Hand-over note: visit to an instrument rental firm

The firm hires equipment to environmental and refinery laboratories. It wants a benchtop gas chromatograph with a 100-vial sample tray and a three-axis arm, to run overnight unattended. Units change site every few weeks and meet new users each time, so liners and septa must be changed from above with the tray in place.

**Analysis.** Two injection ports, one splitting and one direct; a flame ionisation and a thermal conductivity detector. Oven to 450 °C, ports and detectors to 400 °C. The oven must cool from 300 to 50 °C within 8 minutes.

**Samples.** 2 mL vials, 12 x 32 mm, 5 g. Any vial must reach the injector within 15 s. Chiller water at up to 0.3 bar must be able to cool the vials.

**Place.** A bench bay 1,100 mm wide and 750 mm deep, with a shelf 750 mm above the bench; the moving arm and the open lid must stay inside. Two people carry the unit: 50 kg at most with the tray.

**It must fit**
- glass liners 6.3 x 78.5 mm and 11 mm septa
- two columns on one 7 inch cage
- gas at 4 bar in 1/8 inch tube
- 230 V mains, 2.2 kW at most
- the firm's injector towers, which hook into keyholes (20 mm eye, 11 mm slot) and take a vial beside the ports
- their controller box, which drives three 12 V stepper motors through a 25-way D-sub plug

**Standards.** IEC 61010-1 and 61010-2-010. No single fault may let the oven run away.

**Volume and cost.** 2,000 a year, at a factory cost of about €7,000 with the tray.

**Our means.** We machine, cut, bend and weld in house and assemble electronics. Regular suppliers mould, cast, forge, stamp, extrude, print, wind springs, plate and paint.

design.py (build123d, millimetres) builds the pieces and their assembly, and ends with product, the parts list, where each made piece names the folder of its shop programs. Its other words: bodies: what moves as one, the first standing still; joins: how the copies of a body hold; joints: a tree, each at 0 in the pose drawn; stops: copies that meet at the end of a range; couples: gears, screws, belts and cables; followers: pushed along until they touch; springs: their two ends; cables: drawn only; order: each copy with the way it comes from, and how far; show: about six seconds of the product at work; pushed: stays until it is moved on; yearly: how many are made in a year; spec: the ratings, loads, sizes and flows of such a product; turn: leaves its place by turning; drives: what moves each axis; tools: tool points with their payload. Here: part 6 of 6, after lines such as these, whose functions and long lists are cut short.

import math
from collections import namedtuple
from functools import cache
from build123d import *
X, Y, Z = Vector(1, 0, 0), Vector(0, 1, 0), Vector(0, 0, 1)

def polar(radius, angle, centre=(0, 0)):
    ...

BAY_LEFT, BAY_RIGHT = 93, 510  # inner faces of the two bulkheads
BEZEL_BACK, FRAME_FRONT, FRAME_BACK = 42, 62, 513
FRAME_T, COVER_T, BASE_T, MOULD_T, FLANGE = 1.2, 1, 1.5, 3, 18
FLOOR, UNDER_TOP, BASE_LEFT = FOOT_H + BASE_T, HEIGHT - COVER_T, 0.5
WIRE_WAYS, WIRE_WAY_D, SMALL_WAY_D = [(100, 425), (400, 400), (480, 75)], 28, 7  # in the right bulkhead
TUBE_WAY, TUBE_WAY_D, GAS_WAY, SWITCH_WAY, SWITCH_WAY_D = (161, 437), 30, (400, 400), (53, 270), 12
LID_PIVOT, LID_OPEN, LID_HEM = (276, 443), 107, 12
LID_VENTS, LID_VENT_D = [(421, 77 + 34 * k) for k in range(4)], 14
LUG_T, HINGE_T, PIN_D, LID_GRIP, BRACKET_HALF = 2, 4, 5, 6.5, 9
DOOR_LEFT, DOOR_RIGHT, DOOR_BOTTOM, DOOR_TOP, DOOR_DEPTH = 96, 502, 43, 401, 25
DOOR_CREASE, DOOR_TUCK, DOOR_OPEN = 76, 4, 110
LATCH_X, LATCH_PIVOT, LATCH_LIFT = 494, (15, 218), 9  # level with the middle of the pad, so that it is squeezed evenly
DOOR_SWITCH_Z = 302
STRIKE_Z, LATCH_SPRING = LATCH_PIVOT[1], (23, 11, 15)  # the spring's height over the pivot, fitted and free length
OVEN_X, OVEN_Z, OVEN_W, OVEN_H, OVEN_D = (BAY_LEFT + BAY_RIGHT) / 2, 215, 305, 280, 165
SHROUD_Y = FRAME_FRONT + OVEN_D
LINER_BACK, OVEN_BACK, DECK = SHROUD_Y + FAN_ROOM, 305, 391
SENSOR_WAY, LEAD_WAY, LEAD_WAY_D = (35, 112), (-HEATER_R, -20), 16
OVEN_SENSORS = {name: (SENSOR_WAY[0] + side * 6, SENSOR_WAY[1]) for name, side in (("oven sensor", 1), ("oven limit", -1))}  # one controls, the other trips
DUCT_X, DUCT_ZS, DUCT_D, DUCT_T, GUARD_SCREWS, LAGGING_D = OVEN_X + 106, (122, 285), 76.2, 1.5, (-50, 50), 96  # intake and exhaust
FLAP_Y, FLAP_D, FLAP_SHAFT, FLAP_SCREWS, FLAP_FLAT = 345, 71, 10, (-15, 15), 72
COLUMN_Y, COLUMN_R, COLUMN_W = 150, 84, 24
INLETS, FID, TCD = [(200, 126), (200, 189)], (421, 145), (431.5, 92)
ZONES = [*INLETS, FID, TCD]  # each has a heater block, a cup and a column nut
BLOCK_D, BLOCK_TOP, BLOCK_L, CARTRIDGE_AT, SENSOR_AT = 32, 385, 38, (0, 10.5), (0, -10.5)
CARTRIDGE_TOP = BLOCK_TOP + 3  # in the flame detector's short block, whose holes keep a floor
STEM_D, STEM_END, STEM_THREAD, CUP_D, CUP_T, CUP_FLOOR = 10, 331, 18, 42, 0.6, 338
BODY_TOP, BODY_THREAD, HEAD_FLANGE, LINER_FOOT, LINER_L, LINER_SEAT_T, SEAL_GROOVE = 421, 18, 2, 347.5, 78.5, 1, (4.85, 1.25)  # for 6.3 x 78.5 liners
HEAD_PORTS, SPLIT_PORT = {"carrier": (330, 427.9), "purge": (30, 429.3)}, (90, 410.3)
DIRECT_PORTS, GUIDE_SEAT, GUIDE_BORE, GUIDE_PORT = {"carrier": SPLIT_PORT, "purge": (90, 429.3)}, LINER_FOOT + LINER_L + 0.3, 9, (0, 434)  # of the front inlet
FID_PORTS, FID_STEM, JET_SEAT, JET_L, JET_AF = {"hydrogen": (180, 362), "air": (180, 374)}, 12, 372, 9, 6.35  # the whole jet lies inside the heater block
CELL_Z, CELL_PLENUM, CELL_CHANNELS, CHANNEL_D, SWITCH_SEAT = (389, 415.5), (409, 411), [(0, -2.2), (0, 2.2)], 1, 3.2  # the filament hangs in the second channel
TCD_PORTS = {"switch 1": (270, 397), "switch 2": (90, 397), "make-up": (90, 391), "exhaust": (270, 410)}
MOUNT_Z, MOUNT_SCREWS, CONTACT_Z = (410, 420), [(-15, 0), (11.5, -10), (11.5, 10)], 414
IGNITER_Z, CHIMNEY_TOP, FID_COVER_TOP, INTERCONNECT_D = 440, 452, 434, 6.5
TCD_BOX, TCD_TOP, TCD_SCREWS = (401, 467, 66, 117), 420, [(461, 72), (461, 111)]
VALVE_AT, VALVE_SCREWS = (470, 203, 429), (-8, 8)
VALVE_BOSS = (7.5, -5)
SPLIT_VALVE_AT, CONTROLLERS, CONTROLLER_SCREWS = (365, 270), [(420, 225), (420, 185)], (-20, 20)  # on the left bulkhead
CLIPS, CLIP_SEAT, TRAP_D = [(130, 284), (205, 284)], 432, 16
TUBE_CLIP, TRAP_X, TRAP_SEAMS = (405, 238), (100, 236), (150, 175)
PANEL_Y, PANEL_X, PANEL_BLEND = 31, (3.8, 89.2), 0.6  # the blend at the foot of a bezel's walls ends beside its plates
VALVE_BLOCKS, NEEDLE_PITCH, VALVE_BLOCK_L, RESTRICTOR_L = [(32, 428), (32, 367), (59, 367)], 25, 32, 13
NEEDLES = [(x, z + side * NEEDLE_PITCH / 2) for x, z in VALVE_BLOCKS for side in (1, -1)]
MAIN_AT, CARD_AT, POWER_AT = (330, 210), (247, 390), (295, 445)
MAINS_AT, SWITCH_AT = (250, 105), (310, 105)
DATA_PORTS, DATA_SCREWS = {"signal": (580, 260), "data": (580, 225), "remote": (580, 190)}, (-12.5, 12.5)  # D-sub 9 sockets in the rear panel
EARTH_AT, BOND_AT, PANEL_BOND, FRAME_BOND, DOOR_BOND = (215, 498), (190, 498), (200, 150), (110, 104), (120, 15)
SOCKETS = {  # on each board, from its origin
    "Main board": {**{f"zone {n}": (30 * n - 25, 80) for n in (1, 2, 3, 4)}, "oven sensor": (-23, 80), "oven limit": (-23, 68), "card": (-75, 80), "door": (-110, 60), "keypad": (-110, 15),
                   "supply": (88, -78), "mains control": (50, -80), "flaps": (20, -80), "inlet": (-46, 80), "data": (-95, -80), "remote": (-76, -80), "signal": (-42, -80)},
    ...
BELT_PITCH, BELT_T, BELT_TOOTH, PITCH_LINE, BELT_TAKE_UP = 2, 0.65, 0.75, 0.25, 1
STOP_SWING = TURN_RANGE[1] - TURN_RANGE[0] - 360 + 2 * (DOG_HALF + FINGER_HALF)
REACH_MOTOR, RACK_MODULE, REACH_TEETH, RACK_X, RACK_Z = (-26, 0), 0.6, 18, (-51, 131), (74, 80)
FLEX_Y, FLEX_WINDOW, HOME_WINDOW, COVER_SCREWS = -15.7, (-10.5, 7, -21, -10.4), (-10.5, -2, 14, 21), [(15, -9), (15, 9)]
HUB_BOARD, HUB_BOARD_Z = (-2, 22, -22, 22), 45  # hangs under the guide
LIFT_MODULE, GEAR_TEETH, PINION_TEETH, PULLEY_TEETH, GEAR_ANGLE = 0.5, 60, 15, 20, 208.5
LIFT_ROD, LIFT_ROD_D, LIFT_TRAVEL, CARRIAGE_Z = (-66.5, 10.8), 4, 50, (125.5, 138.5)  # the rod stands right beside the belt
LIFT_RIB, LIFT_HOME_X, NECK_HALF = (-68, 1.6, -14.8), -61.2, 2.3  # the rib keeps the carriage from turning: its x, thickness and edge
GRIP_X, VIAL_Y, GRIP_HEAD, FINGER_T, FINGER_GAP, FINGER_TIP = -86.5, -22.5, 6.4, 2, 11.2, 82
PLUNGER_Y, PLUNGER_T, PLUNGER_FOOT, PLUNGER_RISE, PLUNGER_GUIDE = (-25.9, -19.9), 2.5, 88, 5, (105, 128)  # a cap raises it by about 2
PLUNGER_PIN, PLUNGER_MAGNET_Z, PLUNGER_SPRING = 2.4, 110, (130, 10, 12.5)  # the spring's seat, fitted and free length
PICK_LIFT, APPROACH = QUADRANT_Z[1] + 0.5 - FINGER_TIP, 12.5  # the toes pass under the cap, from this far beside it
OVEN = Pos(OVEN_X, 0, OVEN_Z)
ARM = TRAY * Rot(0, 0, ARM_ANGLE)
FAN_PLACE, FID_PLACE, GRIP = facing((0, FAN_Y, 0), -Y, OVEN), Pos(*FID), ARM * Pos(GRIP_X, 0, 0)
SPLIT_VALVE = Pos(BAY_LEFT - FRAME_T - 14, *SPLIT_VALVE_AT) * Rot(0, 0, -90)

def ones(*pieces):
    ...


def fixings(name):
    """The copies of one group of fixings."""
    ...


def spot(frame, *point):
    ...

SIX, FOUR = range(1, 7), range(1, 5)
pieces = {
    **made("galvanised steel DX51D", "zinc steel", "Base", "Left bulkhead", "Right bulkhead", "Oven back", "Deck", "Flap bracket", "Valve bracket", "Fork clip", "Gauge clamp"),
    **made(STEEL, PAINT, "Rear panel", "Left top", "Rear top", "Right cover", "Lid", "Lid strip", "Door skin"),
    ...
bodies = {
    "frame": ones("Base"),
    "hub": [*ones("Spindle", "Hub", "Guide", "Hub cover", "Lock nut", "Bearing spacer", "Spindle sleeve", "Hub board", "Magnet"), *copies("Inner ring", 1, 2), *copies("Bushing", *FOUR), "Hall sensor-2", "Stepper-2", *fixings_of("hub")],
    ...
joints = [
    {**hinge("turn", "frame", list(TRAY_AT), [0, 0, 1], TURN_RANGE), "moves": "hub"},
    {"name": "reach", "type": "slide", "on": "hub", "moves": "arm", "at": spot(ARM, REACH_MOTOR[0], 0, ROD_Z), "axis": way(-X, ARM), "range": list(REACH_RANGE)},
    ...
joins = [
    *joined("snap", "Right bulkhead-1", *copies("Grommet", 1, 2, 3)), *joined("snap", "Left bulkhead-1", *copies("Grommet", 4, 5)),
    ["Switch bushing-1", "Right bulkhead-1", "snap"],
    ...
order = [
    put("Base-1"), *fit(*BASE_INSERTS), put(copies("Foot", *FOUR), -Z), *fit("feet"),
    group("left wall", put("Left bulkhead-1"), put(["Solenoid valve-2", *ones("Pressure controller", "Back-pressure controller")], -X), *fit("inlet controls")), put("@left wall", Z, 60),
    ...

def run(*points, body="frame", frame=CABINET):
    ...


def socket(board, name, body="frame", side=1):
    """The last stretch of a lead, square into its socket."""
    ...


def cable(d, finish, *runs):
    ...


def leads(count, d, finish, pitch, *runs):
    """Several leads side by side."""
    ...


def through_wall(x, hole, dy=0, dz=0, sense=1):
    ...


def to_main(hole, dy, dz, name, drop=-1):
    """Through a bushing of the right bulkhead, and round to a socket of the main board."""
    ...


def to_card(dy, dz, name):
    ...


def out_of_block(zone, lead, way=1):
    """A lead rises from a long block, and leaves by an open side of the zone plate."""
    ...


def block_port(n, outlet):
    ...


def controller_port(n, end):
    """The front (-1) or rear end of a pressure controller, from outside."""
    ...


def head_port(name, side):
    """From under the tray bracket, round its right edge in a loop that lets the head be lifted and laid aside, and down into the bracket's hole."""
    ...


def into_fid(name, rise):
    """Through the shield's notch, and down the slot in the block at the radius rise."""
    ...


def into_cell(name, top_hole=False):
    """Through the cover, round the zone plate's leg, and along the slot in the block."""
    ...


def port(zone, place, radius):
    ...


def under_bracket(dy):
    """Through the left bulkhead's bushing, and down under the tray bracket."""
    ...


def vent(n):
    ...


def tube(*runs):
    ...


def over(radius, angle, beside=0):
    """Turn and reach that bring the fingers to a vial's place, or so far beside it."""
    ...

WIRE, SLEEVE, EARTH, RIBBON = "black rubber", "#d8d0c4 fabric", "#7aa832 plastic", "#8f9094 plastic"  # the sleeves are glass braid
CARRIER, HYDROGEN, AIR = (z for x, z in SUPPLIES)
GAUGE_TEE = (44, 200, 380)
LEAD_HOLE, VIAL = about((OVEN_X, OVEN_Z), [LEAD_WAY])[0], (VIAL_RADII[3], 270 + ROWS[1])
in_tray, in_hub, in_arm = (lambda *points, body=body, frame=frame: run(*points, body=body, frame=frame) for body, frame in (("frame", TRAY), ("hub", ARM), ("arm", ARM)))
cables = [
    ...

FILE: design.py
    # One eight-way flat flex, 4.5 wide, taped to the arm at its far bend; its near bend rolls along as the arm slides
    *leads(2, 0.6, "#b8742c plastic", 0.6 * Y, in_hub(*[(x, FLEX_Y, z) for x, z in ((1, HUB_BOARD_Z + 1), (-4, HUB_BOARD_Z + 1.5), (-8.5, 51), (-9, 60), (-9, 71), (-13, 75))]),
          in_arm(*[(x, FLEX_Y, z) for x, z in ((-23, 75), (-27, 79), (-23, 83), (20, 83), (62, 83), (69, 90))], (62, -14.5, 97), (22, -13.5, 97)), socket("Arm board", "flex", "arm")),
    cable(3, WIRE, in_arm((106, -8, 98), (90, -8, 97), (45, -9, 96.5), (24, -12, 91)), socket("Arm board", "motor", "arm")),
    *leads(3, 0.5, WIRE, Vector(0.55, 0.55, 0.55), run((3.7, VIAL_Y + 1.5, 114), (4.3, -14, 116), (4.6, -8, 122), (5, -5, 134), (5, -3.2, 139.2), (6.5, -0.3, 138.6), (10, 0, 137.4), (21, 0, 137.4), body="gripper", frame=GRIP),
          run((-59, -1, 134), body="gripper", frame=ARM), in_arm((-53, -4, 112), (-44, -8, 93), (-19, -12, 90)), socket("Arm board", "vial", "arm")),
    *leads(3, 0.8, WIRE, Vector(1, 0, 1), in_arm((LIFT_HOME_X + 2, -17.8, 132), (-55, -17, 127), (-52, -15, 110), (-38, -13, 98), (-19, -13, 97)), socket("Arm board", "lift home", "arm")),
    # Mains and oven
    *[cable(3, colour, run((MAINS_AT[0] + d, 488, 105 + d), (MAINS_AT[0] + 12, 470, 105 + d), (SWITCH_AT[0] - 12, 470, 105 + d), (SWITCH_AT[0] + d, 490, 105 + d))) for d, colour in ((6, "brown plastic"), (0, "blue plastic"))],
    cable(6, WIRE, run((SWITCH_AT[0] + 6, 490, 98), (323, 470, 90), (329, 474, 62)), socket("Power board", "mains")),
    cable(3, EARTH, run((MAINS_AT[0] - 8, 488, 98), (236, 474, 88), (229, 486, 50), (225, 495, 28), (EARTH_AT[0] + 4.5, EARTH_AT[1], FLOOR + 1.5))),
    cable(3, EARTH, run((BOND_AT[0] - 4.5, BOND_AT[1], FLOOR + 1.5), (176, 498, 30), (172, 490, 90), (196, 502, 128), (PANEL_BOND[0], FRAME_BACK - 1.5, PANEL_BOND[1] - 4.5))),
    cable(3, EARTH, run((BOND_AT[0] + 4.5, BOND_AT[1], FLOOR + 1.5), (203, 494, 34), (226, 470, 110), (262, 390, 160), (OVEN_X - 31, 365, OVEN_Z - 31))),
    cable(3, EARTH, run((FRAME_BOND[0], FRAME_FRONT - FRAME_T - 1.5, FRAME_BOND[1] + 4.5), (110, 53, 122), (114, 38, 126), (119, 24, 108)), run((122, 17, 70), (126, 15, 52), (DOOR_BOND[0] + 4.5, DOOR_BOND[1], DOOR_BOTTOM + 2.5), body="door")),
    cable(5, WIRE, run((190, 480, 60), (205, 497, 68), (236, 492, 72), (251, 481, 56)), socket("Power board", "transformer")),
    cable(6, WIRE, run((180, 380, 60), (196, 362, 62), (260, 378, 62), (350, 392, 62), (440, 460, 66)), to_main(WIRE_WAYS[2], 5, 0, "supply", 1)),
    cable(3, RIBBON, socket("Power board", "control")[::-1], run((356, 435, 50), (440, 466, 56)), to_main(WIRE_WAYS[2], -3, -5, "mains control", 1)),
    cable(3, WIRE, run((DUCT_X + 12.4, FLAP_Y + 12.4, 36), (DUCT_X + 19, 380, 36), (462, 450, 70)), to_main(WIRE_WAYS[2], -4, 4, "flaps", 1)),
    cable(5, WIRE, run((OVEN_X, 365, OVEN_Z - 44), (OVEN_X - 3, 385, 140), (262, 455, 116), (250, 462, 80)), socket("Power board", "fan")),
    cable(5, SLEEVE, run(*[(LEAD_HOLE[0], y, LEAD_HOLE[1]) for y in (SHROUD_Y + 19, LINER_BACK, OVEN_BACK + 8)], (225, 350, 160), (258, 403, 75)), socket("Power board", "heater")),
    *[cable(3, SLEEVE, run((x, SHROUD_Y + 6, z), *[(SENSOR_WAY[0] + 2 * side, y, z) for y in (LINER_BACK - 5, OVEN_BACK + 10)], frame=OVEN), run((345, 375 - 3 * side, 365), (460, 396 - 3 * side, 392)), to_main(WIRE_WAYS[1], 2 * side - 2, -8, name))
      for side, (name, (x, z)) in zip((1, -1), OVEN_SENSORS.items())],
    cable(3, WIRE, run((LATCH_X, 48, DOOR_SWITCH_Z - 6), (LATCH_X + 1, 50, 282)), through_wall(BAY_RIGHT, SWITCH_WAY), run((540, 90, 270), (542, 205, 270)), socket("Main board", "door")),
    *leads(2, 2, RIBBON, Vector(1.8, 1.8, 1.8), socket("Keyboard", "main", side=-1)[::-1], run((566, 80, 335), (552, 170, 250), (540, 212, 228)), socket("Main board", "keypad")),
    cable(3, RIBBON, socket("Detector card", "bus")[::-1], run((540, 294, 342), (540, 260, 302)), socket("Main board", "card")),
    *[cable(3, RIBBON, run((x, FRAME_BACK - 9, z), (x - 2, 480, z), (568, 380, z - 40), (545, MAIN_AT[0] + SOCKETS["Main board"][name][0] + 8, 134)), socket("Main board", name)) for name, (x, z) in DATA_PORTS.items()],
    *[cable(3, WIRE, run(*start, (58, 425, 300))) for start in ([(64, 354, SPLIT_VALVE_AT[1]), (56, 365, 276)], *[[(64.5, y + d, z), (57, y + d, z + 12)] for (y, z), d in zip(CONTROLLERS, (-8, 8))])],
    cable(4, WIRE, run((58, 425, 300), (66, 412, 385)), through_wall(BAY_LEFT, GAS_WAY, 7), run((280, 420, 410), (450, 405, 394)), to_main(WIRE_WAYS[1], 6, -5, "inlet")),
    # Heated zones and detectors
    *leads(2, 1, SLEEVE, 1.1 * Y, run(*[(FID[0] + dx, FID[1] + dy, CARTRIDGE_TOP + dz) for dx, dy, dz in ((*SENSOR_AT, 0), (6, -10, 1.5), (12, 1, 1.5), (3, 13, 1.5))])),
    *[lead for x, y in INLETS for lead in leads(2, 1.6, SLEEVE, 1.8 * X, out_of_block((x, y), CARTRIDGE_AT), run((x + 11, y + 24, 404)))],
    *[lead for x, y in INLETS for lead in leads(2, 1, SLEEVE, 1.1 * X, out_of_block((x, y), SENSOR_AT), run((x - 3, y + 21, 404), (x + 11, y + 24, 404)))],
    cable(5, SLEEVE, run((INLETS[0][0] + 11, INLETS[0][1] + 24, 404), (230, 163, 403), (241, 195, 402), (262, 244, 400), (304, 266, 400), (354, 292, 399), (440, 385, 402)), to_main(WIRE_WAYS[1], -6, 3, "zone 1")),
    cable(5, SLEEVE, run((INLETS[1][0] + 11, INLETS[1][1] + 24, 404), (238, 230, 404), (260, 252, 402), (302, 273, 400), (350, 298, 399), (436, 394, 405)), to_main(WIRE_WAYS[1], 0, 7, "zone 2")),
    cable(4, SLEEVE, run((FID[0], FID[1] + CARTRIDGE_AT[1], CARTRIDGE_TOP), (419, 158, 393), (417, 163, 397.3), (414, 173, 398))),
    cable(9, SLEEVE, run((414, 173, 398), (408, 190, 400), (399, 217, 401), (396, 245, 400), (400, 290, 399), (440, 372, 398), (470, 398, 399))),
    cable(4, SLEEVE, run((470, 398, 399)), to_main(WIRE_WAYS[1], 0, -1, "zone 3")),
    *leads(2, 1.6, SLEEVE, 1.8 * X, out_of_block(TCD, CARTRIDGE_AT, -1), run((437, 72, 405), (420, 72, 401), (407, 75.5, 399.5), (398, 77, 399))),
    *leads(2, 1, SLEEVE, 1.1 * X, out_of_block(TCD, SENSOR_AT, -1), run((415, 74, 404), (407, 75.5, 399.5))),
    cable(10, SLEEVE, run((398, 77, 399), (378, 88, 400), (372, 120, 399), (372, 161, 399), (379, 209, 400), (384, 252, 399), (387, 295, 399), (425, 390, 398), (468, 409, 402))),
    cable(4, SLEEVE, run((468, 409, 402)), to_main(WIRE_WAYS[1], 7, 2, "zone 4")),
    cable(2, SLEEVE, run((TCD[0] + 4, TCD[1], CELL_Z[1] + 1), (449, 92, 416), (455, 92, 411), (460, 92, 402))),
    cable(4, SLEEVE, run((460, 92, 402), (472, 91, 399), (488, 88, 410)), to_card(-4, -3, "filament")),
    cable(2, WIRE, run((FID[0] + 20, FID[1], IGNITER_Z), (443.5, 145, 434), (450, 145, 424), (468, 145, 420), (484, 128, 424)), to_card(3, 3, "igniter")),
    cable(3, WIRE, run((VALVE_AT[0] + 16, VALVE_AT[1] - 14, VALVE_AT[2]), (490, 170, 430), (490, 120, 431)), to_card(-2, 6, "valve")),
    cable(2, WIRE, run((BAY_RIGHT + 18, FID[1], CONTACT_Z), (540, 145, 414), (560, 150, 426), (566, 166, 432), (556, 181, 422), (540, 183, 414)), socket("Detector card", "signal")),  # slack, so that the interconnect can be drawn back
    # Gas tubes, 1/16 inch. Each is brazed at the bench to its inlet, detector, valve block or tee, and its free end is made up in the cabinet at a compression fitting
    #   Rear inlet, first column and flame detector: the flow controller sets the total flow, and the back-pressure controller the head pressure, and so the split;
    #     for a splitless injection the solenoid puts that controller on the purge line. Valves 3, 4 and 5 turn on hydrogen, air and make-up gas.
    #   Front inlet, second column and conductivity detector: carrier gas through valve 6 and the pressure controller, with the gauge on a tee of that line; nothing is split;
    #     reference gas through valve 1 and the solenoid, make-up gas through valve 2.
    #   The frits behind the valves meter these gases from the 4 bar of the cylinders' regulators.
    tube(run((50, 500, CARRIER), (50, 440, CARRIER), (40, 130, 110), (31, 90, 96), (31, 76, 96))),
    *[tube(run(*[(50, y, z) for y in start], (NEEDLES[n - 1][0] - 12, 130, (z + 3 * NEEDLES[n - 1][1]) / 4)), block_port(n, False))
      for z, start, valves in ((CARRIER, [440], (1, 2, 5, 6)), (HYDROGEN, [500, 440], [3]), (AIR, [500, 440], [4])) for n in valves],
    tube(block_port(6, True), run((68, 200, 260), (76, 340, 190)), controller_port(1, -1)),
    tube(controller_port(1, 1)[::-1], run((76, 476, 215), (44, 440, 300), GAUGE_TEE, (64, 156, 418)), under_bracket(0), run((180, 156, 420), (193, 152, 417), (200, 144, 411)), port(INLETS[0], DIRECT_PORTS["carrier"], 7)),
    tube(run(GAUGE_TEE, (46, 150, 350), (48, 100, 310), (48, 80, 304), (48, 66, 304))),
    tube(port(INLETS[0], DIRECT_PORTS["purge"], 7)[::-1], run((200, 142.5, 427), (192, 151, 422)), under_bracket(-3)[::-1], run((64, 140, 410), (32, 90, 250)), vent(0)),
    tube(run((47, 62, 96), (60, 99, 130), (68, 149, 410)), under_bracket(3), head_port("carrier", -1)),
    tube(port(INLETS[1], SPLIT_PORT, 7)[::-1], run((202, 208, 411), (230, 222, 412), (238, 245, 412), (240.5, 272, 416), (240.5, 283, 427), (TRAP_X[1], CLIPS[0][1], CLIP_SEAT))),
    tube(run(*[(x, CLIPS[0][1], CLIP_SEAT) for x in (TRAP_X[0], 84)], (74, 292, 410), (76, 325, 290)), run((34, 0, 6), (22, 0, 6), frame=SPLIT_VALVE)),
    tube(head_port("purge", 1)[::-1], under_bracket(6)[::-1], run((72, 160, 410), (71, 135, 260), (70, 105, 80)), vent(2)),
    tube(run((71, 135, 260), (76, 300, 264)), run((34, 0, -6), (22, 0, -6), frame=SPLIT_VALVE)),
    tube(run((-48, 0, 0), (-60, 0, 0), frame=SPLIT_VALVE), run((78, 466, 255)), controller_port(0, 1)),
    tube(controller_port(0, -1)[::-1], run((70, 300, 190), (40, 110, 72)), vent(1)),
    *[tube(block_port(n, True), run((40, 200, 400 + dz), (66, 385, 400 + dz)), through_wall(BAY_LEFT, GAS_WAY, 0, dz), run((200, 345 + dz, 403), (262, 312 + dz, 404), (335, 272 + dz, 404)), end) for n, dz, end in (
        (1, 6, run((385, 228, 420), (404, 205, 428), (VALVE_AT[0] - 48, *VALVE_AT[1:]))),
        (2, 3, run((385, 266, 406), (440, 258, 406), (498, 236, 406), (504, 190, 400), (505, 146, 399), (500, 121, 399), (486, 110, 399)) + into_cell("make-up")),
        (5, 0, run((372, 235, 409), (392, 200, 409))),
        (3, -3, run((370, 230, 407), (392, 200, 409), (403, 175, 399)) + into_fid("hydrogen", 14.3)),
        (4, -6, run((368, 226, 406), (396, 200, 407), (407, 173, 398)) + into_fid("air", 11)))],
    *[tube(run(*[(VALVE_AT[0] + VALVE_BOSS[0] + d - 1.5, VALVE_AT[1] - out, VALVE_AT[2] + VALVE_BOSS[1] - drop) for out, drop in ((17, 0), (23, 3))],
               (486 + d, 173, 408), (500 + d, 165, 404), (503 + d, 146, 404), (499 + d, 123, 404), last), into_cell(name, top_hole))
      for name, d, last, top_hole in (("switch 1", 3, (493, 102, 407), True), ("switch 2", 0, (486, 113, 403), False))],
    tube(port(TCD, TCD_PORTS["exhaust"], 7)[::-1], run((429, 76, 411), (423, 75, 413), (*LID_VENTS[0], TCD_TOP - 3))),
    cable(1.6, "copper", run((31, 22, 64), (33, 12, 58), (30, -1, 47), (13, -14, 45), (-11, -16, 60), (-19, -6, 88), (-21, 12, 139))),
    cable(1.6, "copper", run((63, 22, 64), (65, 12, 55), (67, -2, 40), (68, -12, 29))),
    *[cable(3.5, "#d9c9a0 rubber", run(*ends_)) for ends_ in (((-20.2, 1, 114), (-21, 12, 139)), ((67.4, -6, 35.6), (68, -12, 29)))],  # sleeves for a flow meter
    # The columns end in the direct liner's taper, just inside the split liner, under the jet's tip, and 5 past the make-up port
    *[cable(0.8, "copper", run((x, y, end), (x, y, STEM_END - 4), (x, y, 310), (OVEN_X + side * 96, COLUMN_Y, 262), (OVEN_X + side * (COLUMN_R + 5), COLUMN_Y, OVEN_Z)))
      for side, (x, y), end in zip((-1, -1, 1, 1), ZONES, (LINER_FOOT + 9, LINER_FOOT + 5, JET_SEAT + 6, TCD_PORTS["make-up"][1] + 5))],
]

product = {
    "name": "Gas chromatograph with a 100-vial sample tray and three-axis arm",
    "yearly": 2000,
    "pieces": pieces, "bodies": bodies, "joins": joins, "joints": joints, "cables": cables, "order": order,
    "stops": [{"joint": "door", "at": 0, "between": ones("Door pad", "Oven front")},
              {"joint": "door", "at": DOOR_OPEN, "between": ["Door lug-1", "Hinge bracket-1"]},
              *[{"joint": "plunger", "at": at, "between": ones("Plunger", "Carriage")} for at in (0, PLUNGER_RISE)],
              {"joint": "latch", "at": 0, "between": ones("Latch", "Strike")},
              {"joint": "flaps", "at": 0, "between": fixings("flap arm") + fixings("flap stop")},
              *[{"joint": "stop ring", "at": at, "between": ones("Stop ring", "Tray base")} for at in (0, STOP_SWING)],
              {"joint": "lid", "at": 0, "between": ones("Lid", "Top rail")},
              {"joint": "lid", "at": LID_OPEN, "between": ones("Lid", "Rear top")},
              *[{"joint": f"valve {n}", "at": at, "between": [f"Needle-{n}", seat]} for n in SIX for at, seat in ((0, f"Valve block-{(n + 1) // 2}"), (720, "Gas bezel-1"))]],
    "couples": [{"follows": "turn rotor", "drive": "turn", "between": ones("Turn pulley", "Hub"), "belt": "Turn belt-1"},
                {"follows": "reach rotor", "drive": "reach", "ratio": -360 / (math.pi * RACK_MODULE * REACH_TEETH), "between": ones("Reach pinion", "Rack")},
                {"follows": "lift gear", "drive": "lift", "ratio": 360 / (PULLEY_TEETH * BELT_PITCH), "between": ones("Lift gear", "Carriage"), "belt": "Lift belt-1"},
                {"follows": "lift rotor", "drive": "lift gear", "ratio": -GEAR_TEETH / PINION_TEETH, "between": ones("Lift pinion", "Lift gear")},
                *[{"follows": f"roller {n}", "drive": "lift gear", "between": [f"Roller-{n}", "Lift gear-1"], "belt": "Lift belt-1"} for n in (1, 2)],
                {"follows": "idler", "drive": "lift gear", "between": ones("Idler", "Lift gear"), "belt": "Lift belt-1", "crossed": True}],
    "followers": [{"joint": "stop ring", "between": ones("Stop ring", "Hub"), "pushed": True}, {"joint": "kicker", "between": ones("Kicker pin", "Door skin"), "toward": 1}],
    "springs": [{"copy": "Latch spring-1", "from": ["door", [LATCH_X + LUG_T / 2, COVER_T, LATCH_PIVOT[1] + LATCH_SPRING[0]]],
                 "to": ["latch", [LATCH_X + LUG_T / 2, COVER_T + LATCH_SPRING[1], LATCH_PIVOT[1] + LATCH_SPRING[0]]]},
                {"copy": "Plunger spring-1", "from": ["gripper", spot(GRIP, 0, VIAL_Y, PLUNGER_SPRING[0] + PLUNGER_SPRING[1])], "to": ["plunger", spot(GRIP, 0, VIAL_Y, PLUNGER_SPRING[0])]}],
    "drives": [{"joint": "turn", "by": ones("Stepper", "Stepper rotor"), "rated": 0.7, "peak": 1, "speed": 90},
               {"joint": "reach", "by": ["Stepper-2", "Stepper rotor-2"], "rated": 16, "peak": 22, "speed": 100},
               {"joint": "lift", "by": ones("Lift motor", "Lift rotor"), "rated": 5, "peak": 12, "speed": 60},
               {"joint": "fan", "by": ones("Fan motor", "Fan rotor"), "rated": 0.15, "peak": 0.2, "speed": 8400},
               {"joint": "flaps", "by": ["Stepper-3", "Stepper rotor-3"], "rated": 0.1, "peak": 0.14, "speed": 30}],
    "tools": [{"on": "Outer finger-1", "at": spot(GRIP, 0, VIAL_Y, FINGER_TIP), "payload_kg": 0.005}],
    "show": [{"move": over(*VIAL, APPROACH), "seconds": 0.9}, {"move": {"lift": PICK_LIFT}, "seconds": 0.7}, {"move": over(*VIAL), "seconds": 0.3}, {"move": {"lift": 0}, "seconds": 0.7},
             {"move": {"turn": 195}, "seconds": 1.5}, {"move": {"reach": 150}, "seconds": 1.1}, {"move": {"lift": -LIFT_TRAVEL}, "seconds": 0.8}],
    "spec": {"grams": 44000, "volts": 230, "watts": 2200,  # 41 kg for the instrument and 3 kg for the tray
             "hot": {"Oven heater-1": 450, **{f"Cartridge heater-{n}": 400 for n in FOUR}},
             "flows": [{"of": "air", "bar": 4, "in": [NEEDLES[3][0] - 7, PANEL_Y + MOULD_T + 17, NEEDLES[3][1]], "out": [NEEDLES[3][0], PANEL_Y + MOULD_T + VALVE_BLOCK_L + RESTRICTOR_L - 1, NEEDLES[3][1]],
                        "open": {"valve 4": 720}, "shut": {"valve 4": 0}, "bore": 0.3},
                       *[{"of": gas, "in": [*polar(5.5, angle, FID), z], "out": [*FID, CHIMNEY_TOP - 1], "bore": 0.3} for gas, (angle, z) in FID_PORTS.items()],
                       *[{"of": "helium", "in": [*polar(4.5, start[0], zone), start[1]], "out": [*polar(6.5, end[0], zone), end[1]], "bore": 0.3}
                         for zone, start, end in ((INLETS[0], *DIRECT_PORTS.values()), (INLETS[1], HEAD_PORTS["carrier"], SPLIT_PORT), (TCD, TCD_PORTS["make-up"], TCD_PORTS["exhaust"]))]]},
}
